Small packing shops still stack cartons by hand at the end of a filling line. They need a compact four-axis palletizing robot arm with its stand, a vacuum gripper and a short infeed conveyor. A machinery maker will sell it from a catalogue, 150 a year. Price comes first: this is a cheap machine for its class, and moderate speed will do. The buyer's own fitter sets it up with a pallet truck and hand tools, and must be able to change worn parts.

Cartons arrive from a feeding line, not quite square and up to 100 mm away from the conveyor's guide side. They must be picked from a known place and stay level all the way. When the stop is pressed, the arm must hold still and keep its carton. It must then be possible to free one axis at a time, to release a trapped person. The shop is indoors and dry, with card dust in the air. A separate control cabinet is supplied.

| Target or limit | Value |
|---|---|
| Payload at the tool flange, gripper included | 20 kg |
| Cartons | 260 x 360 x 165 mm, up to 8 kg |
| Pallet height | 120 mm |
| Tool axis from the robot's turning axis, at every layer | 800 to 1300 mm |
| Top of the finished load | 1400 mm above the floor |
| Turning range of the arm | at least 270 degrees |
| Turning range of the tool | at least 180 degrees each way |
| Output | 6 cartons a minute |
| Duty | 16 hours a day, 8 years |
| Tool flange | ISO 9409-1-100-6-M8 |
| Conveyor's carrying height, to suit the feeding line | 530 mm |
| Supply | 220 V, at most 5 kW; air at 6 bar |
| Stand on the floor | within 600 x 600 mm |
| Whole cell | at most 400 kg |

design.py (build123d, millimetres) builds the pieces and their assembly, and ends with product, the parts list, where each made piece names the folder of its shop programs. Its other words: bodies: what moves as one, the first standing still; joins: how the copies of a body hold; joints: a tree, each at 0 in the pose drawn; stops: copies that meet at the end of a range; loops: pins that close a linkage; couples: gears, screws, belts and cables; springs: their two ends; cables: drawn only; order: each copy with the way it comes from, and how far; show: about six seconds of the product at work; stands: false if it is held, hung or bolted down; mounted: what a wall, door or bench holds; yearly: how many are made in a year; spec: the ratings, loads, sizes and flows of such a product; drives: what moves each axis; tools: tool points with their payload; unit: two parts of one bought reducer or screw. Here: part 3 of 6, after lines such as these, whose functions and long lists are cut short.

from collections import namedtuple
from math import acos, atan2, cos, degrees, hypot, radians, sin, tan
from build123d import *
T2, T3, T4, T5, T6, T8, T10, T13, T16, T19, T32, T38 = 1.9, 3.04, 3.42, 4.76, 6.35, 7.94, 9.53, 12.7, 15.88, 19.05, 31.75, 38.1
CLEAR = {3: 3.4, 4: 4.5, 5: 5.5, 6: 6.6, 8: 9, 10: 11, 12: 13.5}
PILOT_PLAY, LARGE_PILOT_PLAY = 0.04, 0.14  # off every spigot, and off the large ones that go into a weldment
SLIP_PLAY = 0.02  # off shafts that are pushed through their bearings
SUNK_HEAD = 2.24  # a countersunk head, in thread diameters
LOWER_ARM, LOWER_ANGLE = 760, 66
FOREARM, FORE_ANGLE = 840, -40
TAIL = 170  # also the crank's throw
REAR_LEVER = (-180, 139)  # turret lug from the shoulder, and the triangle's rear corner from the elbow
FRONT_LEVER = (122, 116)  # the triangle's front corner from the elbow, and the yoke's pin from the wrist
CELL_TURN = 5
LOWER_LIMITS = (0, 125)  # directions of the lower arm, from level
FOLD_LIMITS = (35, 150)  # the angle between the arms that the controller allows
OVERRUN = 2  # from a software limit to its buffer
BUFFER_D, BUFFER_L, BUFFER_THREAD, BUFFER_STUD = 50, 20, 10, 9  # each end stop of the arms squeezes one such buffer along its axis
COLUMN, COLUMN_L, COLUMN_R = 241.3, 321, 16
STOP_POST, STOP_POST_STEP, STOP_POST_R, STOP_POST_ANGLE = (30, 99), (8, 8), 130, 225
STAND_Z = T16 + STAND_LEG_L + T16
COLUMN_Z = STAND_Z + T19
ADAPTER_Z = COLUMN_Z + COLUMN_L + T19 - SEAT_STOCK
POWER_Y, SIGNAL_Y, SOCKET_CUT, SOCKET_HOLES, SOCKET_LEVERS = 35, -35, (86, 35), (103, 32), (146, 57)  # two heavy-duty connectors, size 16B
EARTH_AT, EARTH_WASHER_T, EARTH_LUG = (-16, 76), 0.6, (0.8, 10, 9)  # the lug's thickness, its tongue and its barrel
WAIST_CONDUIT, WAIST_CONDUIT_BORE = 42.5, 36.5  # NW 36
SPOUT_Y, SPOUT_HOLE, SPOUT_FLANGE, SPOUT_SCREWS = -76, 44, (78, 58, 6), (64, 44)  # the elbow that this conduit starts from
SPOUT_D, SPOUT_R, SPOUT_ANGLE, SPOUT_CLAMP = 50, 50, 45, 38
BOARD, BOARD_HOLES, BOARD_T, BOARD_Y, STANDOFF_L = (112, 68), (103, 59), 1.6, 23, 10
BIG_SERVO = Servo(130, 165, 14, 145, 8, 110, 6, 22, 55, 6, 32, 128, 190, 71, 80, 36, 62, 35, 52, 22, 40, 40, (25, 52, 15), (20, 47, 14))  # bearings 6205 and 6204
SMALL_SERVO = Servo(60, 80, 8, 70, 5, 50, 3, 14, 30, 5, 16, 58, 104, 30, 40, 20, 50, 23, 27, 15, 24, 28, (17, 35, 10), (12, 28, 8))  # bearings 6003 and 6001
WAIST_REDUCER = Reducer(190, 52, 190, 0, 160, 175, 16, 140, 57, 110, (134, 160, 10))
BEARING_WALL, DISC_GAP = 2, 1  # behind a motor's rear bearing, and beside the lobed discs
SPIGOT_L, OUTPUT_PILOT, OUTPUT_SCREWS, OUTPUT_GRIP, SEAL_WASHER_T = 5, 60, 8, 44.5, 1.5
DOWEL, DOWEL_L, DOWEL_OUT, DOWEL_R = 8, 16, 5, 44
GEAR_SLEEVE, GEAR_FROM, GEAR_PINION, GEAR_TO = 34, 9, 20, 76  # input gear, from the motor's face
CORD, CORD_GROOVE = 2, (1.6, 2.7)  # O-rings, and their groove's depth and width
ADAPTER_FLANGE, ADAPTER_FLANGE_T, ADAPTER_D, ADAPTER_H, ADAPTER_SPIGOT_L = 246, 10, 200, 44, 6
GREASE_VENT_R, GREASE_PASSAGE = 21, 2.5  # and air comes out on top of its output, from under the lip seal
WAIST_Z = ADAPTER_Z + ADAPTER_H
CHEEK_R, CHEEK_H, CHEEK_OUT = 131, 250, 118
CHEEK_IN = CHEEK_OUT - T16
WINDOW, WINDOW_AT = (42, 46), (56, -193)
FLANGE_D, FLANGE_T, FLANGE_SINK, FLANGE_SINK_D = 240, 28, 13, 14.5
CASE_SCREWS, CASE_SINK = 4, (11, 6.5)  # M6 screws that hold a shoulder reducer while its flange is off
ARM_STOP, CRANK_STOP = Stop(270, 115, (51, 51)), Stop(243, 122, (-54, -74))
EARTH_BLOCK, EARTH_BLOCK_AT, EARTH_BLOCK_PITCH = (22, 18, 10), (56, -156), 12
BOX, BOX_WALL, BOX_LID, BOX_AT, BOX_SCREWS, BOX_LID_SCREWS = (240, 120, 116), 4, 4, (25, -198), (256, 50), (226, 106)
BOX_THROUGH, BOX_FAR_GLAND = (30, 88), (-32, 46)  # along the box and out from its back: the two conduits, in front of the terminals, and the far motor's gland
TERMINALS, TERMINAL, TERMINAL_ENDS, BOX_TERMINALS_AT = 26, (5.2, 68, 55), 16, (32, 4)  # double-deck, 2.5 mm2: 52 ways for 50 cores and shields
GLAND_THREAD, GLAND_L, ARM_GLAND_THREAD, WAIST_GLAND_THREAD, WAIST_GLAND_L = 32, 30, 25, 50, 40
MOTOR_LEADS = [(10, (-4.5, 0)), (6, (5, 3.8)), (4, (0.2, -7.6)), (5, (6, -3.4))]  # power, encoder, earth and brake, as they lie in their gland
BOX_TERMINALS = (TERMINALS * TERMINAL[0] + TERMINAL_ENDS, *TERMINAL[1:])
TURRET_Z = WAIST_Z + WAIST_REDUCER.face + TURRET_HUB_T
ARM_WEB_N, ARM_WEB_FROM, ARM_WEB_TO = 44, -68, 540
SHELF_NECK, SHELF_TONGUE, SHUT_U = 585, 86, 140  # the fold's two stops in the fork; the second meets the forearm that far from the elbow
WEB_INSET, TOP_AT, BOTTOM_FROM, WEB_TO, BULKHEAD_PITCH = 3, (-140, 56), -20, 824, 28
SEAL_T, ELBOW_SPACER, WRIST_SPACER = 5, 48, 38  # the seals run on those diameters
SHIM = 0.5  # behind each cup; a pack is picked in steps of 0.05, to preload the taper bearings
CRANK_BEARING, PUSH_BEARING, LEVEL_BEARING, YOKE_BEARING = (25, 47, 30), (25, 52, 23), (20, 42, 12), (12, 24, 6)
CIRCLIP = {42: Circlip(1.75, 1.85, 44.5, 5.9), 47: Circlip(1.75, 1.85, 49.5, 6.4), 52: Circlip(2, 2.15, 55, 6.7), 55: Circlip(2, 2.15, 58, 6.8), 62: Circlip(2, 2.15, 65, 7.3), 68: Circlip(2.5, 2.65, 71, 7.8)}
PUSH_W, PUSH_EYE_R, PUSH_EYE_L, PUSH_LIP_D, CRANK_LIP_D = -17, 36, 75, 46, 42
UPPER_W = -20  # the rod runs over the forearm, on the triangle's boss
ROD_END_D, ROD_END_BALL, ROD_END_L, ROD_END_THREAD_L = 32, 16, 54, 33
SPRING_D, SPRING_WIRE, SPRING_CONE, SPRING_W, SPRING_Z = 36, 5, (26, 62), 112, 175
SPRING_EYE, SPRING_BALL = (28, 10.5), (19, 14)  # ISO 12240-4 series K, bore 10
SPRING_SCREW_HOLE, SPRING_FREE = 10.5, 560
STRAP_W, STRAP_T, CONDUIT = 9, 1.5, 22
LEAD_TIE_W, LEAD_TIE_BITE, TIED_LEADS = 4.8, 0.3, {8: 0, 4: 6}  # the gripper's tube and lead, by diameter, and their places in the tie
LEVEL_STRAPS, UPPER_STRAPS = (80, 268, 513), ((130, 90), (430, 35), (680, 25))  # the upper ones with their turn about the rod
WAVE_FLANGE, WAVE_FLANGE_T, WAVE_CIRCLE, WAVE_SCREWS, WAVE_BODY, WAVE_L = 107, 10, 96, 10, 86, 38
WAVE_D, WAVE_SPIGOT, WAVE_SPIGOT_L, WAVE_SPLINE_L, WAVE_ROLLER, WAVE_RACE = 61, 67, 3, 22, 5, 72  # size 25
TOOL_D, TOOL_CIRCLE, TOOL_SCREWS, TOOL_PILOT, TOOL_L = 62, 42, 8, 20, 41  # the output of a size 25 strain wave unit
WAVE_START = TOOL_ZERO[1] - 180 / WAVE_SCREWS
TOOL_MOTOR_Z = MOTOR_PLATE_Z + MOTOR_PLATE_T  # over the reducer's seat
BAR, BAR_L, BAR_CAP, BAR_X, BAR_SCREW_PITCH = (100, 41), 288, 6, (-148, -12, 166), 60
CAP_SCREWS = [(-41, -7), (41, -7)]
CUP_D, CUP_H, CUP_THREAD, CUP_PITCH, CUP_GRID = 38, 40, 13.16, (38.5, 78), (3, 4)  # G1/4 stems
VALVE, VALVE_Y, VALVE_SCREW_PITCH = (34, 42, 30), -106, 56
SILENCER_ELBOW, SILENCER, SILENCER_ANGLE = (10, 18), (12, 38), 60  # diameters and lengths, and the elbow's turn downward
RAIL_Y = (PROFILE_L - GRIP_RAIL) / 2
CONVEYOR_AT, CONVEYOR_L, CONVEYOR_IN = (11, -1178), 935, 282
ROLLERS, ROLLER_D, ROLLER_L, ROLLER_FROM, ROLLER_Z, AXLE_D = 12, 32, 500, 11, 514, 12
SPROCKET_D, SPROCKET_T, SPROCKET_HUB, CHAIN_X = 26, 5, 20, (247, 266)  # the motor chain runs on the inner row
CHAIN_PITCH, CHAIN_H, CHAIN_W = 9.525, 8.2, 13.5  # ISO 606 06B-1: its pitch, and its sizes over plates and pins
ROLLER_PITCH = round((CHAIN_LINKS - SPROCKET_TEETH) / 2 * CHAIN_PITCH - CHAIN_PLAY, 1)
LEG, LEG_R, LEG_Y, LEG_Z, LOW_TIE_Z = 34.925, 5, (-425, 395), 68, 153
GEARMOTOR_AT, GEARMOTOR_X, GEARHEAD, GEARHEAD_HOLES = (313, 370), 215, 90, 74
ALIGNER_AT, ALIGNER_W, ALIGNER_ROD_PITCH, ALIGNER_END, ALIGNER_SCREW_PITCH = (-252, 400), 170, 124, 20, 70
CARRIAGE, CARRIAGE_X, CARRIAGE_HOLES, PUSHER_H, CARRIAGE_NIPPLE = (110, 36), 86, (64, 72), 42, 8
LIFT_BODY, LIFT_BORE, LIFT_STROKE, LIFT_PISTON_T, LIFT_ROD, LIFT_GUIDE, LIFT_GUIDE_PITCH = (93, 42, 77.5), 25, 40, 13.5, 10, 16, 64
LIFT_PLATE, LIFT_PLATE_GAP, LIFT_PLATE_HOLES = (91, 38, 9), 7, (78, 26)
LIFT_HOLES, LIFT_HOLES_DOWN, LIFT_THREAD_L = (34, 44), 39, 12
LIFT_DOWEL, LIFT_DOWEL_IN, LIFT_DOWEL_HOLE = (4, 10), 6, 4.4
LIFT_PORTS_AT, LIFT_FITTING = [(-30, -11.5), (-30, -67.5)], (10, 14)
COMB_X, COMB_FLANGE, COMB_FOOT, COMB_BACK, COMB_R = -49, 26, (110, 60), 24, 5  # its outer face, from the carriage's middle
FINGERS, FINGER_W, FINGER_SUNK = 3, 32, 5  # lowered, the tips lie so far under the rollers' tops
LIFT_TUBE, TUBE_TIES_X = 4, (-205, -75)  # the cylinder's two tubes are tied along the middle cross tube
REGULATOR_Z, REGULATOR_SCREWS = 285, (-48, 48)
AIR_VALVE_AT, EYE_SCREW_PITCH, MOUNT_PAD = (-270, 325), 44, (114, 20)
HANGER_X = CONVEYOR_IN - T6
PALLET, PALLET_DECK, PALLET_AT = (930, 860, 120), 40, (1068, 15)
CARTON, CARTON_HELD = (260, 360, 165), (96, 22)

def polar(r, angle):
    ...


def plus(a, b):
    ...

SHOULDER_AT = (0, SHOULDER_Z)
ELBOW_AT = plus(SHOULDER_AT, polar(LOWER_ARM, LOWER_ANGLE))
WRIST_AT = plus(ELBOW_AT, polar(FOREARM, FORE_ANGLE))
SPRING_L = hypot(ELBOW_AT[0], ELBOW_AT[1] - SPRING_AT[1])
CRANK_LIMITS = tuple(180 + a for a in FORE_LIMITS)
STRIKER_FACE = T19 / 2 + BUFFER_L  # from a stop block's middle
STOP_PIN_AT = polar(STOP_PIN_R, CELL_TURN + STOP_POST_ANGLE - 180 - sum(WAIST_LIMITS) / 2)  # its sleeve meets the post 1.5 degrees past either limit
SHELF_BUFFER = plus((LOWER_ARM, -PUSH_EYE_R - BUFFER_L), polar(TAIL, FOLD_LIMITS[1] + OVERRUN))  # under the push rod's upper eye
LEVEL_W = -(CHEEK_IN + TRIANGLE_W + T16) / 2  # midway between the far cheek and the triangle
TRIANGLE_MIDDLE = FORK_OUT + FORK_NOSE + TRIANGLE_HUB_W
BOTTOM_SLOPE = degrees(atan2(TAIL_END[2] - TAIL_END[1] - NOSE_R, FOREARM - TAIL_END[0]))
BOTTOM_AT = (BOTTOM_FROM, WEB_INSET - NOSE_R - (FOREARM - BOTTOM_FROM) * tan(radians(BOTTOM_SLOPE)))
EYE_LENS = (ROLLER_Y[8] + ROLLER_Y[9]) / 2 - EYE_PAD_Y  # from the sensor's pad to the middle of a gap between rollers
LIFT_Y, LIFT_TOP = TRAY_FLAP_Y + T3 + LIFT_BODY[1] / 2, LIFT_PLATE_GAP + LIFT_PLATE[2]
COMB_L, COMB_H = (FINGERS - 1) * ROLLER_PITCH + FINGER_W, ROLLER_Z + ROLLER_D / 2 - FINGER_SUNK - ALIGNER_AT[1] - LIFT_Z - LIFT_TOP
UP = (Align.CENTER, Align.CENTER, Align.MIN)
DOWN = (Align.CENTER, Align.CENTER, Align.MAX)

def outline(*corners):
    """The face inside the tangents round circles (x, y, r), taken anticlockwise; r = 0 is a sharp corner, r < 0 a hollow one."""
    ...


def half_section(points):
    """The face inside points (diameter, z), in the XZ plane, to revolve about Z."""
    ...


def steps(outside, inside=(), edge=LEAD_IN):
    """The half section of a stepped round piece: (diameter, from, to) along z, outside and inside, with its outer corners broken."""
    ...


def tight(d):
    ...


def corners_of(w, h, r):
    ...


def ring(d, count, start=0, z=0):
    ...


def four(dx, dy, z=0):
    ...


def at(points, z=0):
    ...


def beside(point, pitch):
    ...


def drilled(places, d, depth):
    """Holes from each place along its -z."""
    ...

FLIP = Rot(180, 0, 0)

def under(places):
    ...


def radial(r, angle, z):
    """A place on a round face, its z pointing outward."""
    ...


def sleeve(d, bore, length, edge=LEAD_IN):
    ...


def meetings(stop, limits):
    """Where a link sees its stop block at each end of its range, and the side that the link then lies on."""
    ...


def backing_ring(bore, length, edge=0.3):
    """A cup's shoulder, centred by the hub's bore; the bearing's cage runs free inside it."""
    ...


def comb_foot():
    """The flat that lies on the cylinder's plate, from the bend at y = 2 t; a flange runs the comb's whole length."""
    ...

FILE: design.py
def comb_fingers():
    """The flat that stands, from the bend at y = 2 t."""
    with BuildSketch() as s:
        with Locations((0, 2 * T5)):
            Rectangle(COMB_L, COMB_BACK - 2 * T5, align=(Align.CENTER, Align.MIN))
            with GridLocations(ROLLER_PITCH, 1, FINGERS, 1):
                Rectangle(FINGER_W, COMB_H - 2 * T5, align=(Align.CENTER, Align.MIN))
        fillet(s.vertices().filter_by_position(Axis.Y, 3 * T5, 2 * COMB_H), COMB_R)
    return s.sketch


def make_pusher_comb():
    """Its foot lies on z = 0, and its fingers rise at y = 0 and push toward +y."""
    foot, fingers = comb_foot(), comb_fingers()
    with BuildPart() as p:
        extrude(foot, T5)
        revolve(p.faces().sort_by(Axis.Y)[0], Axis((0, 2 * T5, 2 * T5), (-1, 0, 0)), 90)
        extrude(Plane.XZ * fingers, -T5)
    return p.part


# ================================================================ bought: fasteners, bearings, seals
HEAD = {3: 5.5, 4: 7, 5: 8.5, 6: 10, 8: 13, 10: 16, 12: 18}
KEY = {3: 2.5, 4: 3, 5: 4, 6: 5, 8: 6, 10: 8, 12: 10}
NUT_H = 10.8


def hexagon(across, z0, z1, mode=Mode.ADD):
    extrude(Face(Wire.make_polygon([(*polar(across / 2 / cos(radians(30)), 60 * k), z0) for k in range(6)])), z1 - z0, dir=(0, 0, 1), mode=mode)


def screw(d, length, head, socket):
    """A socket screw: head is its half section from the shank up, as (diameter, z)."""
    top = head[-1][1]
    with BuildPart() as p:
        revolve(half_section([(0, -length), (d - 1, -length), (d, 0.5 - length), *head, (0, top)]))
        hexagon(socket, top - 0.4 * d, top, Mode.SUBTRACT)
    return p.part


def make_cap_screw(d, length):
    return screw(d, length, [(d, 0), (HEAD[d], 0), (HEAD[d], 0.9 * d), (HEAD[d] - 0.2 * d, d)], KEY[d])


def make_sunk_screw(d, length):
    return screw(d, length, [(d, -0.62 * d), (SUNK_HEAD * d, 0)], KEY[d] - 1)


def make_button_screw(d, length):
    head = {4: 7.6, 5: 9.5}[d]
    return screw(d, length, [(d, 0), (head, 0), (head, 0.08 * d), (0.8 * head, 0.35 * d), (0.8 * d, 0.55 * d)], KEY[d] - 1)


def make_yoke_bolt():
    with BuildPart() as p:
        Cylinder(6, 60, align=DOWN)
        hexagon(18, 0, 7.5)
    return p.part


def make_nut(d=12, across=18, h=NUT_H):
    with BuildPart() as p:
        hexagon(across, 0, h)
        Hole(d / 2)
    return p.part


def make_lock_nut():
    """M5, with its nylon ring on top."""
    with BuildPart() as p:
        hexagon(8, 0, 4.7)
        Cylinder(3.75, 6.2, align=UP)
        Hole(2.5)
    return p.part


def make_dowel(d, length):
    with BuildPart() as p:
        revolve(steps([(d, 0, length)], edge=0.6))
    return p.part


def make_diamond_pin(d, length, head):
    """Its head bears only along y, so that it clocks a part which a pilot centres."""
    with BuildPart() as p:
        revolve(steps([(d, 0, length)], edge=0.6))
        with BuildSketch(Plane.XY.offset(length - head)):
            Circle(d)
            Polygon((0.3 * d, 0), (0, 0.7 * d), (-0.3 * d, 0), (0, -0.7 * d), align=None, mode=Mode.SUBTRACT)
        extrude(amount=head, mode=Mode.SUBTRACT)
    return p.part


def make_slot_nut():
    """Its face at z = 0 bears under the slot's lips."""
    with BuildPart() as p:
        with BuildSketch(Plane.XZ):
            Polygon((-4, 3), (-4, 0), (-8, 0), (-8, -4), (-5, -7), (5, -7), (8, -4), (8, 0), (4, 0), (4, 3), align=None)
        extrude(amount=6, both=True)
        Hole(3)
    return p.part


def make_standoff(d, across, length, stud, depth):
    with BuildPart() as p:
        hexagon(across, 0, length)
        Cylinder(d / 2, stud, align=DOWN)
        drilled([Pos(0, 0, length)], d, depth)
    return p.part


def make_earth_lug():
    """A ring lug for M5 with its barrel bent up."""
    t, tongue, barrel = EARTH_LUG
    with BuildPart() as p:
        extrude(outline((0, 0, 5), (-tongue, 0, 2.5)), t, dir=(0, 0, 1))
        with Locations((-tongue, 0)):
            Cylinder(2.25, barrel, align=UP)
        drilled([Pos(0, 0, t)], 5.3, t)
    return p.part

def make_earth_block():
    """A terminal that two screws bond to the cheek."""
    with BuildPart() as p:
        Box(*EARTH_BLOCK, align=UP)
        drilled(at(beside((0, 0), EARTH_BLOCK_PITCH), EARTH_BLOCK[2]), CLEAR[4], EARTH_BLOCK[2])
    return p.part


def race(size):
    return size[0] + 0.32 * (size[1] - size[0])


def make_inner_ring(size):
    with BuildPart() as p:
        revolve(steps([(race(size), 0, size[2])], [(size[0], 0, size[2])], 0.4))
    return p.part


def make_outer_ring(size):
    return sleeve(size[1], race(size) + 0.1, size[2], 0.4)


def make_spherical_inner(size, sphere):
    """A spherical roller bearing's inner ring with its rollers, about its middle."""
    with BuildPart() as p:
        Sphere(sphere / 2)
        Cylinder(sphere, size[2], mode=Mode.INTERSECT)
        Hole(size[0] / 2)
    return p.part


def make_spherical_outer(size, sphere):
    with BuildPart() as p:
        revolve(steps([(size[1], -size[2] / 2, size[2] / 2)], edge=0.4))
        Sphere(sphere / 2 + 0.03, mode=Mode.SUBTRACT)
    return p.part


def make_flanged_ring(size, flange):
    (d, t), width = flange, size[2]
    with BuildPart() as p:
        revolve(steps([(size[1], 0, width - t), (d, width - t, width)], [(race(size) + 0.1, 0, width)], 0.3))
    return p.part


def make_shim(bore):
    return backing_ring(bore, SHIM, 0)


def make_cone(size):
    """A taper roller bearing's inner ring with its rollers; its wide end is at the top."""
    bore, outside, width = size
    with BuildPart() as p:
        revolve(half_section([(bore, 0), (bore + 10, 0), (outside - 6, width), (bore, width)]))
    return p.part


def make_cup(size):
    bore, outside, width = size
    with BuildPart() as p:
        revolve(half_section([(bore + 10.1, 0), (outside - 1, 0), (outside, 0.5), (outside, width), (outside - 5.9, width)]))
    return p.part


def make_lip_seal(shaft_d, bore):
    with BuildPart() as p:
        revolve(half_section([(bore, 0.5), (bore, SEAL_T), (shaft_d + 3, SEAL_T), (shaft_d - 0.7, 2), (shaft_d - 0.7, 1), (shaft_d + 2, 1), (shaft_d + 4, 3.5), (bore - 3, 3.5), (bore - 3, 0.5)]))
    return p.part


def make_circlip(bore):
    thick, _, groove, lug = CIRCLIP[bore]
    r, gap = groove / 2 - 0.05, 8
    ears = [polar(r - lug / 2 - 0.1, s * degrees((gap + lug + 1) / (2 * r - lug))) for s in (-1, 1)]
    with BuildPart() as p:
        with BuildSketch():
            Circle(r)
            Circle(r - 0.65 * lug, mode=Mode.SUBTRACT)
            Rectangle(groove, gap, align=(Align.MIN, Align.CENTER), mode=Mode.SUBTRACT)
            with Locations(*ears):
                Circle(lug / 2)
                Circle(1.25, mode=Mode.SUBTRACT)
        extrude(amount=thick)
    return p.part


def make_o_ring(outside, cord=CORD):
    with BuildPart() as p:
        Torus((outside - cord) / 2, cord / 2)
    return p.part


def cord_groove(d, z):
    """The O-ring's groove round a spigot."""
    revolve(steps([(d + 1, z - CORD_GROOVE[1] / 2, z + CORD_GROOVE[1] / 2)], [(d - 2 * CORD_GROOVE[0], z - CORD_GROOVE[1] / 2, z + CORD_GROOVE[1] / 2)], 0), mode=Mode.SUBTRACT)


def make_grease_nipple():
    with BuildPart() as p:
        revolve(half_section([(0, -5), (6, -5), (6, 5), (4.5, 7), (6.5, 9.5), (4, 12), (0, 12)]))
        hexagon(9, 0, 4)
        drilled([Pos(0, 0, 12)], 2, 17)
    return p.part


def make_grease_plug():
    with BuildPart() as p:
        revolve(steps([(6, -6, 0), (10, 0, 3)]))
        hexagon(4, -1, 3, Mode.SUBTRACT)
    return p.part


def make_buffer():
    """A polyurethane pad, bonded to a steel disc with a stud."""
    with BuildPart() as p:
        revolve(steps([(BUFFER_THREAD, -BUFFER_STUD, 0), (BUFFER_D, 0, BUFFER_L)], edge=1))
    return p.part


# ================================================================ bought: motors and reducers
def servo_rooms(s):
    """Along a servo from its face: where the stator's room starts and ends, where the brake's starts, and the power socket."""
    brake = s.length - s.brake - s.flange
    return s.flange + 4, brake - s.rear[2] - BEARING_WALL, brake, brake + s.brake / 3


def servo_seats(s):
    """Where the shaft seal, the front bearing and the rear bearing start."""
    front, rear, *_ = servo_rooms(s)
    return -s.pilot_l, front - s.front[2], rear


def socket(s, r, z):
    """A threaded socket on a square boss, pointing along -y."""
    with Locations(Pos(0, 0, z) * Rot(90, 0, 0) * Pos(0, 0, r)):
        Box(s.socket + 8, s.socket + 8, s.socket * 0.4, align=DOWN)
        Cylinder(s.socket / 2, s.socket / 2, align=UP)


def make_servo_case(s):
    """The mounting face is z = 0, the shaft points to -z, and the sockets to -y."""
    front, rear, brake, power = servo_rooms(s)
    seat = servo_seats(s)[1]
    room = s.body - 8
    outside = [(s.pilot - PILOT_PLAY, -s.pilot_l, 0), (s.body, 0, rear), (s.body - 2, rear, rear + 1.5), (s.body, rear + 1.5, s.length)]
    inside = [(s.seal, -s.pilot_l, seat), (s.front[1], seat, front), (room, front, rear), (s.rear[1], rear, brake - BEARING_WALL), (s.rear[1] - 6, brake - BEARING_WALL, brake),
              (room, brake, s.length - 6), (s.shaft, s.length - 6, s.length)]
    with BuildPart() as p:
        with BuildSketch():
            Rectangle(s.frame, s.frame)
            Circle(s.corner / 2, mode=Mode.INTERSECT)
            Circle(s.body / 2 - 2, mode=Mode.SUBTRACT)
        extrude(amount=s.flange)
        socket(s, s.body / 2 + s.socket * 0.4 - 4, power)
        revolve(steps([(room, 0, s.length)], edge=0), mode=Mode.SUBTRACT)
        revolve(steps(outside, inside, s.frame / 260))
        drilled(ring(s.circle, 4, 45, s.flange), CLEAR[s.screw], s.flange)
        if s.pilot_l > CORD_GROOVE[1] + 2:
            cord_groove(s.pilot, -s.pilot_l / 2)
    return p.part


def make_servo_stator(s):
    front, rear, *_ = servo_rooms(s)
    a, b = (front + rear - s.stack) / 2, (front + rear + s.stack) / 2
    turn = a - front - 2
    with BuildPart() as p:
        revolve(steps([(s.body - 14, a - turn, a), (s.body - 8, a, b), (s.body - 14, b, b + turn)], [(s.gap + 4, a - turn, a), (s.gap + 0.5, a, b), (s.gap + 4, b, b + turn)], 0))
    return p.part


def key_z(s):
    return 4 + s.key_l / 2 - s.shaft_l


def make_servo_rotor(s):
    front, rear, brake, _ = servo_rooms(s)
    a, b = (front + rear - s.stack) / 2, (front + rear + s.stack) / 2
    with BuildPart() as p:
        revolve(steps([(s.shaft, -s.shaft_l, -s.pilot_l), (s.front[0], -s.pilot_l, front), (s.front[0] + 5, front, a), (s.gap - 0.5, a, b), (s.rear[0] + 4, b, rear),
                       (s.rear[0], rear, brake + s.brake), (8, brake + s.brake, s.length + 12)], edge=0))
        with Locations((s.shaft / 2, 0, key_z(s))):
            Box(s.key * 1.2, s.key, s.key_l, mode=Mode.SUBTRACT)
        drilled([Pos(0, 0, -s.shaft_l) * FLIP], s.key, 3 * s.key)
    return p.part


def make_servo_key(s):
    with BuildPart() as p:
        with Locations((s.shaft / 2 - s.key / 10, 0, key_z(s))):
            Box(s.key, s.key, s.key_l)
    return p.part


def make_servo_brake(s):
    """Coil, armature and friction disc."""
    z = servo_rooms(s)[2]
    with BuildPart() as p:
        revolve(steps([(s.body - 16, z, z + s.brake * 0.65), (s.body - 26, z + s.brake * 0.65, z + s.brake * 0.85), (s.body - 16, z + s.brake * 0.85, z + s.brake)], [(s.rear[0] + 0.2, z, z + s.brake)], 0))
    return p.part


def make_servo_encoder(s):
    """A cap on a foot ring, with a neck out to its socket."""
    top, foot = s.length + s.cap_l, min(s.cap + 24, s.body - 6)
    with BuildPart() as p:
        with Locations((0, 0, s.length)):
            Box(s.socket + 12, s.neck - 0.4 * s.socket, s.cap_l, align=(Align.CENTER, Align.MAX, Align.MIN))
        revolve(steps([(foot, s.length, s.length + 2), (s.cap, s.length + 2, top)], edge=s.cap / 30))
        socket(s, s.neck, s.length + s.cap_l / 2)
        drilled([Pos(0, 0, s.length) * FLIP], 8.2, 14)
    return p.part


def socket_places(s):
    """Where the power plug and the encoder plug seat."""
    return [Pos(0, 0, z) * Rot(90, 0, 0) * Pos(0, 0, r) for r, z in ((s.body / 2 + s.socket * 0.4 - 4, servo_rooms(s)[3]), (s.neck, s.length + s.cap_l / 2))]


def make_plug(s):
    """A keyed round plug with its coupling nut and cable clamp."""
    d, h = s.socket, s.plug_l
    with BuildPart() as p:
        revolve(steps([(d + 7, 0, 0.35 * h), (d + 2, 0.35 * h, 0.5 * h), (d + 5, 0.5 * h, 0.75 * h), (d - 1, 0.75 * h, h)], [(d, 0, d / 2 + 0.5), (0, d / 2 + 0.5, h)], d / 30))
    return p.part


def reducer_seats(r):
    """Where the two main bearings and the lip seal start."""
    top = r.flange + r.body_l
    return 3, top - SEAL_T - 3 - r.bearing[2], top - SEAL_T - 1


def make_reducer_case(r):
    """The pin ring between the main bearings' seats. The motor's side is z = 0, and the output lies toward +z."""
    top, (rear, front, _), (_, seat, width) = r.flange + r.body_l, reducer_seats(r), r.bearing
    outside = [(r.spigot - PILOT_PLAY, -SPIGOT_L, 0), (r.outside, 0, r.flange)] + [(r.body - LARGE_PILOT_PLAY, r.flange, top)] * bool(r.body_l)
    with BuildPart() as p:
        revolve(steps(outside, [(seat - 14, -SPIGOT_L, rear), (seat, rear, rear + width), (seat - 9.9, rear + width, front), (seat, front, top)], 0.4))
        cord_groove(r.spigot, -SPIGOT_L / 2)
        drilled(ring(r.circle, r.screws, 15 * bool(r.body_l), r.flange), CLEAR[8], r.flange)
        if r.body_l:
            drilled(under(ring(r.circle, CASE_SCREWS)), CLEAR[6], r.flange)
            drilled(under(ring(r.circle, CASE_SCREWS)), *CASE_SINK)
    return p.part


def gear_depth(r):
    """How far a reducer's motor side lies from its motor's face."""
    return FLANGE_T if r.body_l else ADAPTER_H + ADAPTER_SPIGOT_L


WAIST_VENT = Pos(-GREASE_VENT_R, 0, WAIST_REDUCER.face + SPIGOT_L)


def make_reducer_output(r):
    inner, (rear, front, _), (journal, seat, width) = gear_depth(r), reducer_seats(r), r.bearing
    a, b, c = rear + width + DISC_GAP, (rear + width + front) / 2, front - DISC_GAP
    discs = [(r.carrier, a - DISC_GAP, a), (seat - 10, a, b - DISC_GAP / 2), (r.carrier, b - DISC_GAP / 2, b + DISC_GAP / 2), (seat - 10, b + DISC_GAP / 2, c), (r.carrier, c, front)]
    outside = [(r.carrier, -4, rear), (journal, rear, rear + width), *discs, (journal, front, front + width), (r.carrier, front + width, r.face), (OUTPUT_PILOT - PILOT_PLAY, r.face, r.face + SPIGOT_L)]
    sleeve_end, floor = BIG_SERVO.shaft_l + 5 - inner, GEAR_TO + 9 - inner
    with BuildPart() as p:
        revolve(steps(outside, [(GEAR_SLEEVE + 3, -4, sleeve_end), (GEAR_PINION + 1, sleeve_end, floor), (0, floor, r.face + SPIGOT_L)], 0.4))
        drilled([Pos(DOWEL_R, 0, r.face)], tight(DOWEL), DOWEL_L - DOWEL_OUT)
        if r.body_l:
            drilled(ring(r.output, OUTPUT_SCREWS, 22.5, r.face), CLEAR[10], r.face + 4)
            drilled(under(ring(r.output, OUTPUT_SCREWS, 22.5, -4)), 18, r.face + 4 - OUTPUT_GRIP)
        else:
            drilled(ring(r.output, OUTPUT_SCREWS, 22.5, r.face), 10, 22)
            level = front + width + GREASE_PASSAGE / 2
            drilled([WAIST_VENT], 6, 8)
            drilled([WAIST_VENT], 5, r.face + SPIGOT_L - level + GREASE_PASSAGE)
            drilled([radial(r.carrier / 2, 180, level + 0.1)], GREASE_PASSAGE, r.carrier / 2 - GREASE_VENT_R)
    return p.part


def keyway(s, z0, z1):
    with Locations((s.shaft / 2 - s.key / 10, 0, z0)):
        Box(s.key + 0.2, s.key, z1 - z0, align=UP, mode=Mode.SUBTRACT)


def make_input_gear():
    """Drawn in its motor's frame."""
    s = BIG_SERVO
    with BuildPart() as p:
        revolve(steps([(GEAR_PINION, -GEAR_TO, -s.shaft_l - 4), (GEAR_SLEEVE, -s.shaft_l - 4, -GEAR_FROM)], [(CLEAR[6], -GEAR_TO, -s.shaft_l), (s.shaft, -s.shaft_l, -GEAR_FROM)]))
        keyway(s, 3 - s.shaft_l, -GEAR_FROM)
    return p.part


def make_circular_spline():
    """It hangs from z = 0."""
    outside = [(WAVE_BODY, -WAVE_SPLINE_L, -WAVE_FLANGE_T), (WAVE_FLANGE, -WAVE_FLANGE_T, 0), (WAVE_SPIGOT - PILOT_PLAY, 0, WAVE_SPIGOT_L)]
    with BuildPart() as p:
        revolve(steps(outside, [(WAVE_D + 8, -WAVE_SPLINE_L, -14), (WAVE_D + 2.4, -14, WAVE_SPIGOT_L)], 0.4))
        drilled(ring(WAVE_CIRCLE, WAVE_SCREWS, WAVE_START), CLEAR[5], WAVE_FLANGE_T)
    return p.part


def make_cross_roller_ring():
    """The output bearing's outer ring, with its V race."""
    race_d, middle, half = WAVE_RACE, -(WAVE_L + WAVE_SPLINE_L) / 2, WAVE_ROLLER * cos(radians(45))
    with BuildPart() as p:
        revolve(half_section([(race_d + 0.1, -WAVE_L), (WAVE_BODY - 1, -WAVE_L), (WAVE_BODY, 0.5 - WAVE_L), (WAVE_BODY, -WAVE_SPLINE_L), (race_d + 0.1, -WAVE_SPLINE_L),
                              (race_d + 0.1, middle + half), (race_d + 0.1 + 2 * half, middle), (race_d + 0.1, middle - half)]))
    return p.part


def make_tool_flange():
    """The output bearing's inner ring with its rollers, and the unit's output face."""
    race_d, middle, half, top = WAVE_RACE, -(WAVE_L + WAVE_SPLINE_L) / 2, WAVE_ROLLER * cos(radians(45)), -WAVE_SPLINE_L - 1
    with BuildPart() as p:
        revolve(half_section([(0, -TOOL_L), (TOOL_D - 1, -TOOL_L), (TOOL_D, 0.5 - TOOL_L), (TOOL_D, -WAVE_L), (race_d, -WAVE_L),
                              (race_d, middle - half), (race_d + 2 * half, middle), (race_d, middle + half), (race_d, top), (0, top)]))
        drilled([Pos(0, 0, -TOOL_L) * FLIP], TOOL_PILOT, 6)
        drilled(under(ring(TOOL_CIRCLE, TOOL_SCREWS, 22.5, -TOOL_L)), 8, 14)
    return p.part


def make_flexspline():
    with BuildPart() as p:
        revolve(steps([(WAVE_D + 2.2, -WAVE_SPLINE_L - 1, -3)], [(20, -WAVE_SPLINE_L - 1, 1 - WAVE_SPLINE_L), (WAVE_D + 0.2, 1 - WAVE_SPLINE_L, -3)], 0))
    return p.part


def make_wave_generator():
    """Drawn in its motor's frame."""
    s = SMALL_SERVO
    with BuildPart() as p:
        revolve(steps([(WAVE_D, -TOOL_MOTOR_Z - 15, -TOOL_MOTOR_Z - 4), (24, -TOOL_MOTOR_Z - 4, -8)], [(CLEAR[5], -TOOL_MOTOR_Z - 15, -s.shaft_l), (s.shaft, -s.shaft_l, -8)], 0.4))
        keyway(s, 3 - s.shaft_l, -8)
    return p.part


# ================================================================ bought: linkage and harness
def make_rod_end():
    """Its shank points along +x."""
    with BuildPart() as p:
        Cylinder(ROD_END_D / 2, 12)
        with Locations(Rot(0, 90, 0)):
            Cylinder(6, ROD_END_L, align=UP)
        Sphere(11.15, mode=Mode.SUBTRACT)
    return p.part


def make_ball(d, width, bore):
    """A spherical plain bearing's inner ring."""
    with BuildPart() as p:
        Sphere(d / 2)
        Cylinder(d, width, mode=Mode.INTERSECT)
        Hole((bore + SLIP_PLAY) / 2)
    return p.part


def make_spring():
    """A close-wound tension spring, coned at both ends round the shank of a rod end; the eyes' centres are z = 0 and its fitted length."""
    (neck, full), eye, length = SPRING_CONE, SPRING_EYE[0] / 2 - 2, SPRING_L
    halves = 2 * round((SPRING_FREE - 2 * full) / SPRING_WIRE)
    coils = [(SPRING_D - 1.6 * (k % 2 == 0), full + (length - 2 * full) * k / halves) for k in range(halves + 1)]
    with BuildPart() as p:
        revolve(half_section([(0, eye), (10, eye), (10, neck), (14, neck), *coils, (14, length - neck), (10, length - neck), (10, length - eye), (0, length - eye)]))
        drilled([Pos(0, 0, length - full)], SPRING_D - 2 * SPRING_WIRE, length - 2 * full)
        with Locations(Rot(90, 0, 0), Pos(0, 0, length) * Rot(90, 0, 0)):
            Cylinder(SPRING_EYE[0] / 2, SPRING_EYE[1])
            Sphere(SPRING_BALL[0] / 2 + 0.05, mode=Mode.SUBTRACT)
    return p.part


def make_strap(rod, high):
    """A tie round the corners of a rod, and round the conduit that lies on it at y = high."""
    with BuildPart() as p:
        for grow, mode in ((STRAP_T, Mode.ADD), (0, Mode.SUBTRACT)):
            extrude(outline(*((x, y, r + grow) for x, y, r in [*rod, (0, high, CONDUIT / 2 + 0.3)])), STRAP_W / 2, both=True, mode=mode)
    return p.part


def make_lead_tie():
    """It holds the gripper's lead to its air tube, where both leave the wrist."""
    with BuildPart() as p:
        for grow, mode in ((STRAP_T, Mode.ADD), (0, Mode.SUBTRACT)):
            extrude(outline(*((0, y, d / 2 - LEAD_TIE_BITE + grow) for d, y in TIED_LEADS.items())), LEAD_TIE_W / 2, both=True, mode=mode)
    return p.part


def make_base_socket(pin, grid):
    """A bulkhead housing with its insert and its two locking levers; grid: the pins' pitches and counts."""
    (w, h), (long, wide) = SOCKET_CUT, SOCKET_LEVERS
    with BuildPart() as p:
        with BuildSketch(Plane.XY.offset(14)):
            RectangleRounded(long, wide, 6)
            Rectangle(long - 16, wide - 8, mode=Mode.SUBTRACT)
            Rectangle(w / 2, wide, mode=Mode.SUBTRACT)
        extrude(amount=14)
        with Locations(*[Pos(s * w / 3, 0, 20) * Rot(90, 0, 0) for s in (-1, 1)]):
            Cylinder(4, wide - 4)
        with BuildSketch():
            RectangleRounded(SOCKET_HOLES[0] + 10, SOCKET_HOLES[1] + 11, 4)
        extrude(amount=4)
        with BuildSketch():
            RectangleRounded(w + 7, h + 8, 5)
        extrude(amount=29)
        Box(w - 6, h - 2, 18, align=DOWN)
        with Locations((0, 0, 29)):
            Box(w - 2, h, 16, align=DOWN, mode=Mode.SUBTRACT)
        with Locations((0, 0, 13)):
            with GridLocations(*grid):
                Box(pin, pin, 9, align=UP)
        drilled(four(*SOCKET_HOLES, 4), CLEAR[4], 4)
    return p.part


def make_fitting(thread, across, length, bore):
    """A conduit gland or air fitting, its thread toward -z."""
    with BuildPart() as p:
        revolve(steps([(thread, -8, 0), (across - 2, 0, length)]))
        hexagon(across, 0, 7)
        Hole(bore / 2)
    return p.part


SPOUT_BEND = Pos(0, SPOUT_R, SPOUT_FLANGE[2]) * Rot(-SPOUT_ANGLE, 0, 0) * Pos(0, -SPOUT_R)  # where the elbow's bend ends and its clamp begins


def make_conduit_elbow():
    """A flanged bend toward +y, with a swivelling clamp for the conduit."""
    w, h, t = SPOUT_FLANGE
    with BuildPart() as p:
        with BuildSketch():
            RectangleRounded(w, h, 6)
        extrude(amount=t)
        drilled([Pos(0, 0, t)], WAIST_CONDUIT_BORE, t)
        drilled(four(*SPOUT_SCREWS, t), CLEAR[5], t)
        with BuildSketch(Plane.XY.offset(t)):
            Circle(SPOUT_D / 2 - 3)
            Circle(WAIST_CONDUIT_BORE / 2, mode=Mode.SUBTRACT)
        revolve(axis=Axis((0, SPOUT_R, t), (-1, 0, 0)), revolution_arc=SPOUT_ANGLE)
        with Locations(SPOUT_BEND):
            Cylinder(SPOUT_D / 2, SPOUT_CLAMP, align=UP)
            Cylinder((WAIST_CONDUIT + 0.5) / 2, SPOUT_CLAMP, align=UP, mode=Mode.SUBTRACT)
    return p.part


def make_lead_gland():
    """Its insert has a hole for each of a shoulder motor's leads."""
    with BuildPart() as p:
        revolve(steps([(GLAND_THREAD, -8, 0), (34, 0, 22)]))
        hexagon(36, 0, 7)
        for d, place in MOTOR_LEADS:
            drilled(at([place], 22), d + 0.2, 30)
    return p.part


def make_grommet():
    """Lines a window in a cheek."""
    w, h = WINDOW
    with BuildPart() as p:
        for grow, low, high, mode in ((0, 0, T16, Mode.ADD), (4, -1.5, 0, Mode.ADD), (4, T16, T16 + 1.5, Mode.ADD), (-3, -1.5, T16 + 1.5, Mode.SUBTRACT)):
            with BuildSketch(Plane.XY.offset(low)):
                RectangleRounded(w + grow, h + grow, 8 + grow / 2)
            extrude(amount=high - low, mode=mode)
    return p.part


# The waist conduit and the far motor's leads go through the box's bottom, the arm conduit through its top, and the near motor's leads through its back
WAIST_PORT, FAR_PORT = (Pos(x, -BOX[1] / 2, out) * Rot(90, 0, 0) for x, out in (BOX_THROUGH, BOX_FAR_GLAND))
ARM_PORT = Pos(BOX_THROUGH[0], BOX[1] / 2, BOX_THROUGH[1]) * Rot(-90, 0, 0)
NEAR_PORT = Pos(-WINDOW_AT[0] - BOX_AT[0], WINDOW_AT[1] - BOX_AT[1]) * Rot(0, 180, 0)
BOX_PORTS = [(WAIST_PORT, WAIST_GLAND_THREAD), (FAR_PORT, GLAND_THREAD), (NEAR_PORT, GLAND_THREAD), (ARM_PORT, ARM_GLAND_THREAD)]


def make_junction_box():
    """An open box on two lugs, with its terminals on a rail; its back is z = 0."""
    w, h, deep = BOX
    with BuildPart() as p:
        with BuildSketch():
            RectangleRounded(w, h, 7)
        extrude(amount=deep)
        Box(BOX_SCREWS[0] + 16, BOX_SCREWS[1] + 16, BOX_WALL, align=UP)
        with BuildSketch(Plane.XY.offset(BOX_WALL)):
            Rectangle(w - 2 * BOX_WALL, h - 2 * BOX_WALL)
            with GridLocations(*BOX_LID_SCREWS, 2, 2):
                Rectangle(12, 12, mode=Mode.SUBTRACT)
        extrude(amount=deep, mode=Mode.SUBTRACT)
        with Locations((*BOX_TERMINALS_AT, BOX_WALL)):
            Box(*BOX_TERMINALS, align=UP)
        for port, thread in BOX_PORTS:
            drilled([port], thread, BOX_WALL)
        drilled(four(*BOX_SCREWS, BOX_WALL), CLEAR[5], BOX_WALL)
        drilled(four(*BOX_LID_SCREWS, deep), 4, 12)
    return p.part


def make_junction_box_lid():
    # The gasket that is foamed into its rim isn't drawn
    with BuildPart() as p:
        with BuildSketch():
            RectangleRounded(*BOX[:2], 7)
        extrude(amount=BOX_LID)
        drilled(four(*BOX_LID_SCREWS, BOX_LID), CLEAR[4], BOX_LID)
    return p.part


# ================================================================ bought: vacuum parts
CUPS = [(CUP_PITCH[0] * (i - (CUP_GRID[0] - 1) / 2), CUP_PITCH[1] * (k - (CUP_GRID[1] - 1) / 2)) for k in range(CUP_GRID[1]) for i in range(CUP_GRID[0])]
BAR_SCREWS = [(a * BAR_SCREW_PITCH / 2, b * RAIL_Y) for a in (-1, 1) for b in (-1, 1)]
BAR_INLET_Y, BAR_SWITCH_Y = -85, -104
BAR_ENDS = [Rot(0, 0, a) * Pos(0, -BAR_L / 2) * Rot(90, 0, 0) for a in (0, 180)]
CAP_HOLES = [end * place for end in BAR_ENDS for place in at(CAP_SCREWS)]


def bar_section():
    w, h = BAR
    with BuildSketch() as s:
        RectangleRounded(w, h, 2, align=(Align.CENTER, Align.MAX))
        with Locations(*[(a * w / 2, -h * k / 4) for a in (-1, 1) for k in (1.2, 2.4)]):
            Rectangle(5, 5, mode=Mode.SUBTRACT)
    return s.sketch


def make_vacuum_bar():
    """The ejector lies in its thick top wall, and empties the chamber that all its cups open into."""
    w, h = BAR
    with BuildPart() as p:
        extrude(Plane.XZ * bar_section(), BAR_L / 2, both=True)
        with Locations((0, 0, -15)):
            Box(w - 8, BAR_L, h - 23, align=DOWN, mode=Mode.SUBTRACT)
        with Locations((0, BAR_INLET_Y, 0)):
            Cylinder(7, 12, align=UP)
        with Locations((0, BAR_SWITCH_Y, 0)):  # the vacuum switch's socket
            Cylinder(4, 8, align=UP)
        drilled([Pos(0, BAR_INLET_Y, 12)], 8, 27)
        drilled(under(at(CUPS, -h)), CUP_THREAD, 8)
        drilled(at(BAR_SCREWS), 6, 13)
        drilled(CAP_HOLES, 4, 9)
    return p.part


def make_bar_cap():
    with BuildPart() as p:
        extrude(bar_section(), BAR_CAP)
        drilled(at(CAP_SCREWS, BAR_CAP), CLEAR[4], BAR_CAP)
    return p.part


def make_suction_cup():
    """Two and a half bellows on a G1/4 stem, which points to +z."""
    d, h = CUP_D, CUP_H
    folds = [(17, -7), (d - 2, -14), (d - 2, -16), (d - 14, -20.5), (d - 1, -25), (d - 1, -27), (d - 14, -32), (d, 1.5 - h), (d, -h)]
    with BuildPart() as p:
        revolve(half_section([(6, 7), (CUP_THREAD, 7), (CUP_THREAD, 0), (17, 0), *folds, *((x - 5, z) for x, z in folds[::-1] if z != 1.5 - h), (6, -7)]))
    return p.part


def make_valve(ports):
    """A solenoid valve block on two lugs along y, with its coils on top and its ports to both sides."""
    (w, length, h), pitch = VALVE, VALVE_SCREW_PITCH
    with BuildPart() as p:
        Box(w, length, h * 0.6, align=UP)
        Box(14, pitch + 12, 4, align=UP)
        with Locations(*[(0, length * ((k + 0.5) / ports - 0.5), 0) for k in range(ports)]):
            Box(w * 0.7, length / ports - 2, h, align=UP)
            with Locations(Pos(0, 0, h * 0.3) * Rot(0, 90, 0)):
                Cylinder(5.5, w + 20)
        drilled(at([(0, s * pitch / 2) for s in (-1, 1)], 4), CLEAR[6], 4)
    return p.part


def valve_port(valve, ports, k, side):
    w, length, h = VALVE
    return valve * Pos(side * (w / 2 + 10), length * ((k + 0.5) / ports - 0.5), 0.3 * h) * Rot(0, 90 * side, 0)


EXHAUST_PORT = valve_port(Location(), 3, 0, 1)


def make_gripper_valve():
    with BuildPart() as p:
        add(make_valve(3))
        drilled([EXHAUST_PORT], 5, 6)
    return p.part


def make_exhaust_silencer():
    """A silencer on its elbow, whose thread points toward -z."""
    (neck, out), (d, length) = SILENCER_ELBOW, SILENCER
    knee = Pos(0, 0, out) * Rot(0, SILENCER_ANGLE, 0)
    with BuildPart() as p:
        revolve(steps([(5, -4, 0), (neck - 1, 0, out)], edge=0))
        hexagon(neck, 0, 5)
        with Locations(knee):
            Sphere(d / 2)
            Cylinder(neck / 2, length / 2, align=UP)
        with Locations(knee * Pos(0, 0, length / 2)):
            Cone(d / 2, d / 3, length / 2, align=UP)
    return p.part


# ================================================================ bought: conveyor parts and load
def make_roller():
    """Tube, bearings and twin sprocket; z runs from the idle rail."""
    a, b = ROLLER_FROM, ROLLER_FROM + ROLLER_L
    first, second = (CONVEYOR_IN + x - SPROCKET_T / 2 for x in CHAIN_X)
    end = second + SPROCKET_T + 4
    outside = [(ROLLER_D, a, b), (SPROCKET_HUB, b, first), (SPROCKET_D, first, first + SPROCKET_T), (SPROCKET_HUB, first + SPROCKET_T, second),
               (SPROCKET_D, second, second + SPROCKET_T), (SPROCKET_HUB, second + SPROCKET_T, end)]
    with BuildPart() as p:
        revolve(steps(outside, [(AXLE_D + 0.1, a, a + 14), (ROLLER_D - 2.4, a + 14, b - 14), (AXLE_D + 0.1, b - 14, end)], 0.4))
    return p.part


def make_axle():
    a, b, end = ROLLER_FROM + 14.1, ROLLER_FROM + ROLLER_L - 14.1, 2 * CONVEYOR_IN
    with BuildPart() as p:
        revolve(steps([(AXLE_D, 0, a), (AXLE_D + 2, a, a + 3), (AXLE_D, a + 3, b - 3), (AXLE_D + 2, b - 3, b), (AXLE_D, b, end)], edge=0))
        drilled([Pos(0, 0, end), FLIP], 6, 14)
    return p.part


def make_chain(span):
    with BuildPart() as p:
        with BuildSketch():
            with Locations((span / 2, 0)):
                SlotCenterToCenter(span, SPROCKET_D + 2 * CHAIN_H)
                SlotCenterToCenter(span, SPROCKET_D, mode=Mode.SUBTRACT)
        extrude(amount=CHAIN_W / 2, both=True)
    return p.part


def make_gearmotor():
    """The gearhead's face is z = 0; the finned motor lies behind it."""
    with BuildPart() as p:
        with BuildSketch():
            RectangleRounded(GEARHEAD, GEARHEAD, 6)
        extrude(amount=-65)
        with BuildSketch(Plane.XY.offset(-65)):
            Circle(GEARHEAD / 2 - 5)
            with PolarLocations(GEARHEAD / 2 - 4, 16):
                Rectangle(8, 4)
        extrude(amount=-130)
        Cylinder(17, 5, align=UP)
        drilled([Pos(0, 0, 5)], 15.06, 40)
        drilled(four(GEARHEAD_HOLES, GEARHEAD_HOLES), 6, 14)
    return p.part


def make_gearmotor_output():
    """The output shaft with its keyed sprocket."""
    z = CHAIN_X[0] - GEARMOTOR_X - SPROCKET_T / 2
    with BuildPart() as p:
        revolve(steps([(15, -34, z - 14), (SPROCKET_HUB + 2, z - 14, z), (SPROCKET_D, z, z + SPROCKET_T), (15, z + SPROCKET_T, z + SPROCKET_T + 1.5)], edge=0.4))
    return p.part


def aligner_bars(grow, length, mode):
    with Locations(Rot(0, 90, 0)):
        Cylinder(13 + grow, length, mode=mode)
        with Locations((0, -ALIGNER_ROD_PITCH / 2), (0, ALIGNER_ROD_PITCH / 2)):
            Cylinder(10 + grow, length, mode=mode)


def make_aligner():
    """A rodless cylinder's tube and two guide rods between their end blocks."""
    with BuildPart() as p:
        with GridLocations(2 * HANGER_X - ALIGNER_END, 1, 2, 1):
            Box(ALIGNER_END, ALIGNER_W, CARRIAGE[1])
        aligner_bars(0, 2 * HANGER_X - ALIGNER_END, Mode.ADD)
        drilled([Pos(a * HANGER_X, b * ALIGNER_SCREW_PITCH / 2) * Rot(0, 90 * a, 0) for a in (-1, 1) for b in (-1, 1)], 8, 15)
    return p.part


def make_carriage():
    with BuildPart() as p:
        Box(CARRIAGE[0], ALIGNER_W, CARRIAGE[1])
        aligner_bars(0.04, CARRIAGE[0], Mode.SUBTRACT)
        drilled(four(*CARRIAGE_HOLES, CARRIAGE[1] / 2), 6, 12)
        with Locations(Pos(0, 0, CARRIAGE[1] / 2), Pos(0, -ALIGNER_W / 2) * Rot(90, 0, 0)):  # the grease nipples
            Cylinder(CARRIAGE_NIPPLE / 2, CARRIAGE_NIPPLE, align=UP)
    return p.part


LIFT_SEAT = Pos(0, -LIFT_BODY[1] / 2, -LIFT_HOLES_DOWN) * Rot(90, 0, 0)
LIFT_SCREWS = [LIFT_SEAT * hole for hole in four(*LIFT_HOLES)]
LIFT_DOWELS = [face * hole for face in (LIFT_SEAT, Pos(0, 0, LIFT_TOP)) for hole in ring(LIFT_HOLES[0], 2)]
LIFT_PORTS = [Pos(x, LIFT_BODY[1] / 2 + LIFT_FITTING[1], z) * Rot(-90, 0, 0) for x, z in LIFT_PORTS_AT]
LIFT_FLOOR = -(LIFT_BODY[2] + LIFT_STROKE + LIFT_PISTON_T) / 2


def lift_rods(play, bottom, piston_l, mode):
    with Locations((0, 0, LIFT_FLOOR)):
        Cylinder((LIFT_BORE - play) / 2, piston_l, align=UP, mode=mode)
        Cylinder((LIFT_ROD - play) / 2, LIFT_PLATE_GAP - LIFT_FLOOR, align=UP, mode=mode)
    with Locations(*ring(LIFT_GUIDE_PITCH, 2, 0, bottom)):
        Cylinder((LIFT_GUIDE - play) / 2, LIFT_PLATE_GAP - bottom, align=UP, mode=mode)

def make_lift_cylinder():
    """The guided cylinder's body hangs from z = 0, with its two air fittings at the back."""
    with BuildPart() as p:
        Box(*LIFT_BODY, align=DOWN)
        lift_rods(0, -LIFT_BODY[2], LIFT_STROKE + LIFT_PISTON_T, Mode.SUBTRACT)
        drilled(LIFT_SCREWS, 6, LIFT_THREAD_L)
        drilled(LIFT_DOWELS[:2], tight(LIFT_DOWEL[0]), LIFT_DOWEL_IN)
        with Locations(*LIFT_PORTS):
            Cylinder(LIFT_FITTING[0] / 2, LIFT_FITTING[1], align=DOWN)
    return p.part


def make_lift_plate():
    """The plate with its piston and two guide rods, lowered."""
    with BuildPart() as p:
        with Locations((0, 0, LIFT_PLATE_GAP)):
            Box(*LIFT_PLATE, align=UP)
        lift_rods(PILOT_PLAY, -LIFT_BODY[2], LIFT_PISTON_T, Mode.ADD)
        drilled(four(*LIFT_PLATE_HOLES, LIFT_TOP), 6, LIFT_PLATE[2])
        drilled(LIFT_DOWELS[2:], tight(LIFT_DOWEL[0]), LIFT_DOWEL_IN)
    return p.part


TIED_TUBES = [(-(LEG + LIFT_TUBE) / 2, s * LIFT_TUBE / 2) for s in (1, -1)]


def make_tube_tie():
    """Round a cross tube, and the two air tubes that lie on its front."""
    upper, lower = ((*place, LIFT_TUBE / 2) for place in TIED_TUBES)
    *corners, last = corners_of(LEG, LEG, LEG_R)
    with BuildPart() as p:
        for grow, mode in ((STRAP_T, Mode.ADD), (0, Mode.SUBTRACT)):
            extrude(outline(*((x, y, r + grow) for x, y, r in [*corners, upper, lower, last])), LEAD_TIE_W / 2, both=True, mode=mode)
    return p.part


def make_regulator():
    """It stands out along +x from its bracket, with its gauge beyond."""
    with BuildPart() as p:
        Box(3, 20, REGULATOR_SCREWS[1] - REGULATOR_SCREWS[0] + 14, align=(Align.MIN, Align.CENTER, Align.CENTER))
        Box(36, 20, 4, align=(Align.MIN, Align.CENTER, Align.CENTER))
        with Locations((35, -14, 0)):
            Cylinder(17.5, 8)
            Cylinder(16, 34, align=DOWN)
            Cylinder(11.5, 34, align=UP)
            with Locations(Pos(0, 0, -21) * Rot(0, 90, -25)):
                Cylinder(5, 24, align=UP)
            with Locations(Pos(0, 0, -21) * Rot(0, 0, -25) * Rot(0, 90, 0) * Pos(0, 0, 21)):
                Cylinder(16.5, 24, align=UP)
            with Locations(Pos(0, 0, -21) * Rot(90, 0, 0)):
                Cylinder(6, 56)
        drilled([Pos(3, 0, z) * Rot(0, 90, 0) for z in REGULATOR_SCREWS], CLEAR[5], 3)
    return p.part


def make_photo_eye():
    """Its lens looks along +y, up through the middle of a gap between rollers."""
    with BuildPart() as p:
        Box(EYE_SCREW_PITCH + 12, 14, 4, align=UP)
        Box(20, 32, EYE_LENS + 11, align=UP)
        with Locations(Pos(0, 16, EYE_LENS) * Rot(-90, 0, 0)):
            Cylinder(7, 2, align=UP)
        drilled(at(beside((0, 0), EYE_SCREW_PITCH), 4), CLEAR[5], 4)
    return p.part


def make_levelling_foot():
    with BuildPart() as p:
        revolve(half_section([(0, 0), (44, 0), (44, 4), (18, 14), (12, 14), (12, LEG_Z + 25), (0, LEG_Z + 25)]))
    return p.part


def make_pallet():
    w, deep, h = PALLET
    feet = [((i * (w / 2 - 85), k * (deep / 2 - 75)), 140 if i else 108) for i in (-1, 0, 1) for k in (-1, 0, 1)]
    with BuildPart() as p:
        with BuildSketch(Plane.XY.offset(h)):
            RectangleRounded(w, deep, 20)
        extrude(amount=-PALLET_DECK)
        for grow, depth, mode in ((0, h, Mode.ADD), (-12, h - 6, Mode.SUBTRACT)):
            with BuildSketch(Plane.XY.offset(h)):
                for place, width in feet:
                    with Locations(place):
                        RectangleRounded(width + grow, 120 + grow, 20)
            extrude(amount=-depth, taper=5, mode=mode)
    return p.part


def make_carton():
    w, length, h = CARTON
    with BuildPart() as p:
        Box(w, length, h, align=UP)
        fillet(p.edges(), 3)
        with Locations((0, 0, 4)):
            Box(w - 8, length - 8, h - 8, align=UP, mode=Mode.SUBTRACT)
        with Locations((0, 0, h)):
            Box(1.5, length, 1.5, align=DOWN, mode=Mode.SUBTRACT)  # where the flaps meet
    return p.part


# ================================================================ frames and places
def link(point, angle=0):
    """A frame in the arm's plane: u at that angle from level, n across, w toward the viewer."""
    return Plane((point[0], 0, point[1]), x_dir=(cos(radians(angle)), 0, sin(radians(angle))), z_dir=(0, -1, 0)).location


def lift(z):
    return Pos(0, 0, z)


def both(frame, w):
    """Two places that face away from each other, w to each side of the frame."""
    return [frame * lift(w), frame * FLIP * lift(w)]


def on(frames, places):
    return [frame * place for frame in frames for place in places]


UPRIGHT, ACROSS, ALONG, BACK, OUTWARD = Rot(90, 0, 0), Rot(-90, 0, 0), Rot(0, 90, 0), Rot(0, -90, 0), Plane.YZ.location
WORLD, CELL = Location(), Rot(0, 0, CELL_TURN)
ADAPTER, WAIST = CELL * lift(ADAPTER_Z), CELL * lift(WAIST_Z)
SERVICE = CELL * Plane((0, COLUMN / 2, COLUMN_Z + COLUMN_L / 2), x_dir=(-1, 0, 0), z_dir=(0, 1, 0)).location
SOCKETS = CELL * lift(STAND_Z) * Rot(0, 0, 90) * FLIP
SPOUT = SERVICE * Pos(0, SPOUT_Y, T5)
PCB = SERVICE * Pos(0, BOARD_Y, -STANDOFF_L) * Rot(0, 180, 0)
NEAR = link(SHOULDER_AT)
FAR = NEAR * Rot(0, 180, 0)
SIDES = [NEAR, FAR]
LOWER, CRANK = link(SHOULDER_AT, LOWER_ANGLE), link(SHOULDER_AT, 180 + FORE_ANGLE)
ELBOW, FORE, WRIST = link(ELBOW_AT), link(ELBOW_AT, FORE_ANGLE), link(WRIST_AT)
PUSH = link(plus(SHOULDER_AT, polar(-TAIL, FORE_ANGLE)), LOWER_ANGLE) * lift(PUSH_W)
LEVEL = link(plus(SHOULDER_AT, REAR_LEVER), LOWER_ANGLE) * lift(LEVEL_W)
UPPER = link(plus(ELBOW_AT, FRONT_LEVER), FORE_ANGLE) * lift(UPPER_W)
YOKE = UPPER * Pos(FOREARM, 0, -UPPER_W)
PUSH_TAIL = PUSH * Pos(LOWER_ARM, 0) * Rot(0, 0, 180)
LEVEL_EYES = [LEVEL, LEVEL * Pos(LOWER_ARM, 0) * Rot(0, 180, 0)]  # each eye's lip faces the plate that it hangs on
LEVEL_HEADS = [LEVEL_EYES[0] * FLIP * lift(CHEEK_OUT + LEVEL_W), LEVEL_EYES[1] * lift(LEVEL_BEARING[2] / 2)]
TRIANGLE_PIVOT = ELBOW * lift(-TRIANGLE_MIDDLE)
POST = CELL * Rot(0, 0, STOP_POST_ANGLE) * Pos(STOP_POST_R, T38 / 2, COLUMN_Z + COLUMN_L) * UPRIGHT
WAIST_STOP = Pos(*STOP_PIN_AT, TURRET_Z)
ARM_BLOCK = NEAR * Rot(0, 0, ARM_STOP.angle) * Pos(0, -T19 / 2, CHEEK_IN) * ACROSS
CRANK_BLOCK = NEAR * Rot(0, 0, CRANK_STOP.angle) * Pos(0, T19 / 2, -CHEEK_IN) * UPRIGHT
BLOCK_SEATS = [NEAR * Rot(0, 0, stop.angle) * Pos(stop.r, side * T19 / 2, w) * Rot(-90 * side, 0, 0) for stop in (ARM_STOP, CRANK_STOP) for side, w in zip((-1, 1), stop.ws)]
STRIKERS = [arm * Rot(0, 0, angle) * Pos(stop.r, side * STRIKER_FACE, w) * Rot(-90 * side, 0, 0)
            for arm, stop, limits in ((LOWER, ARM_STOP, LOWER_LIMITS), (CRANK, CRANK_STOP, CRANK_LIMITS)) for (angle, side), w in zip(meetings(stop, limits), stop.ws)]
BOTTOM = Pos(*BOTTOM_AT) * Rot(0, 0, BOTTOM_SLOPE) * ACROSS  # the forearm's bottom plate, from the elbow
FRONT_WEB, REAR_WEB = both(LOWER * UPRIGHT, ARM_WEB_N - T5)
OPEN_SEAT = LOWER * Pos(*SHELF_BUFFER, PUSH_W) * ACROSS
SHUT_SEAT = LOWER * Pos(LOWER_ARM, 0) * Rot(0, 0, FOLD_LIMITS[0] - OVERRUN - 180) * BOTTOM * Pos(SHUT_U - BOTTOM_FROM, 0, -BUFFER_L)
LEVEL_TIES = [LEVEL * Pos(u, 0) * ALONG for u in LEVEL_STRAPS]
UPPER_TIES = [UPPER * Pos(u, 0) * ALONG * Rot(0, 0, -turn) for u, turn in UPPER_STRAPS]
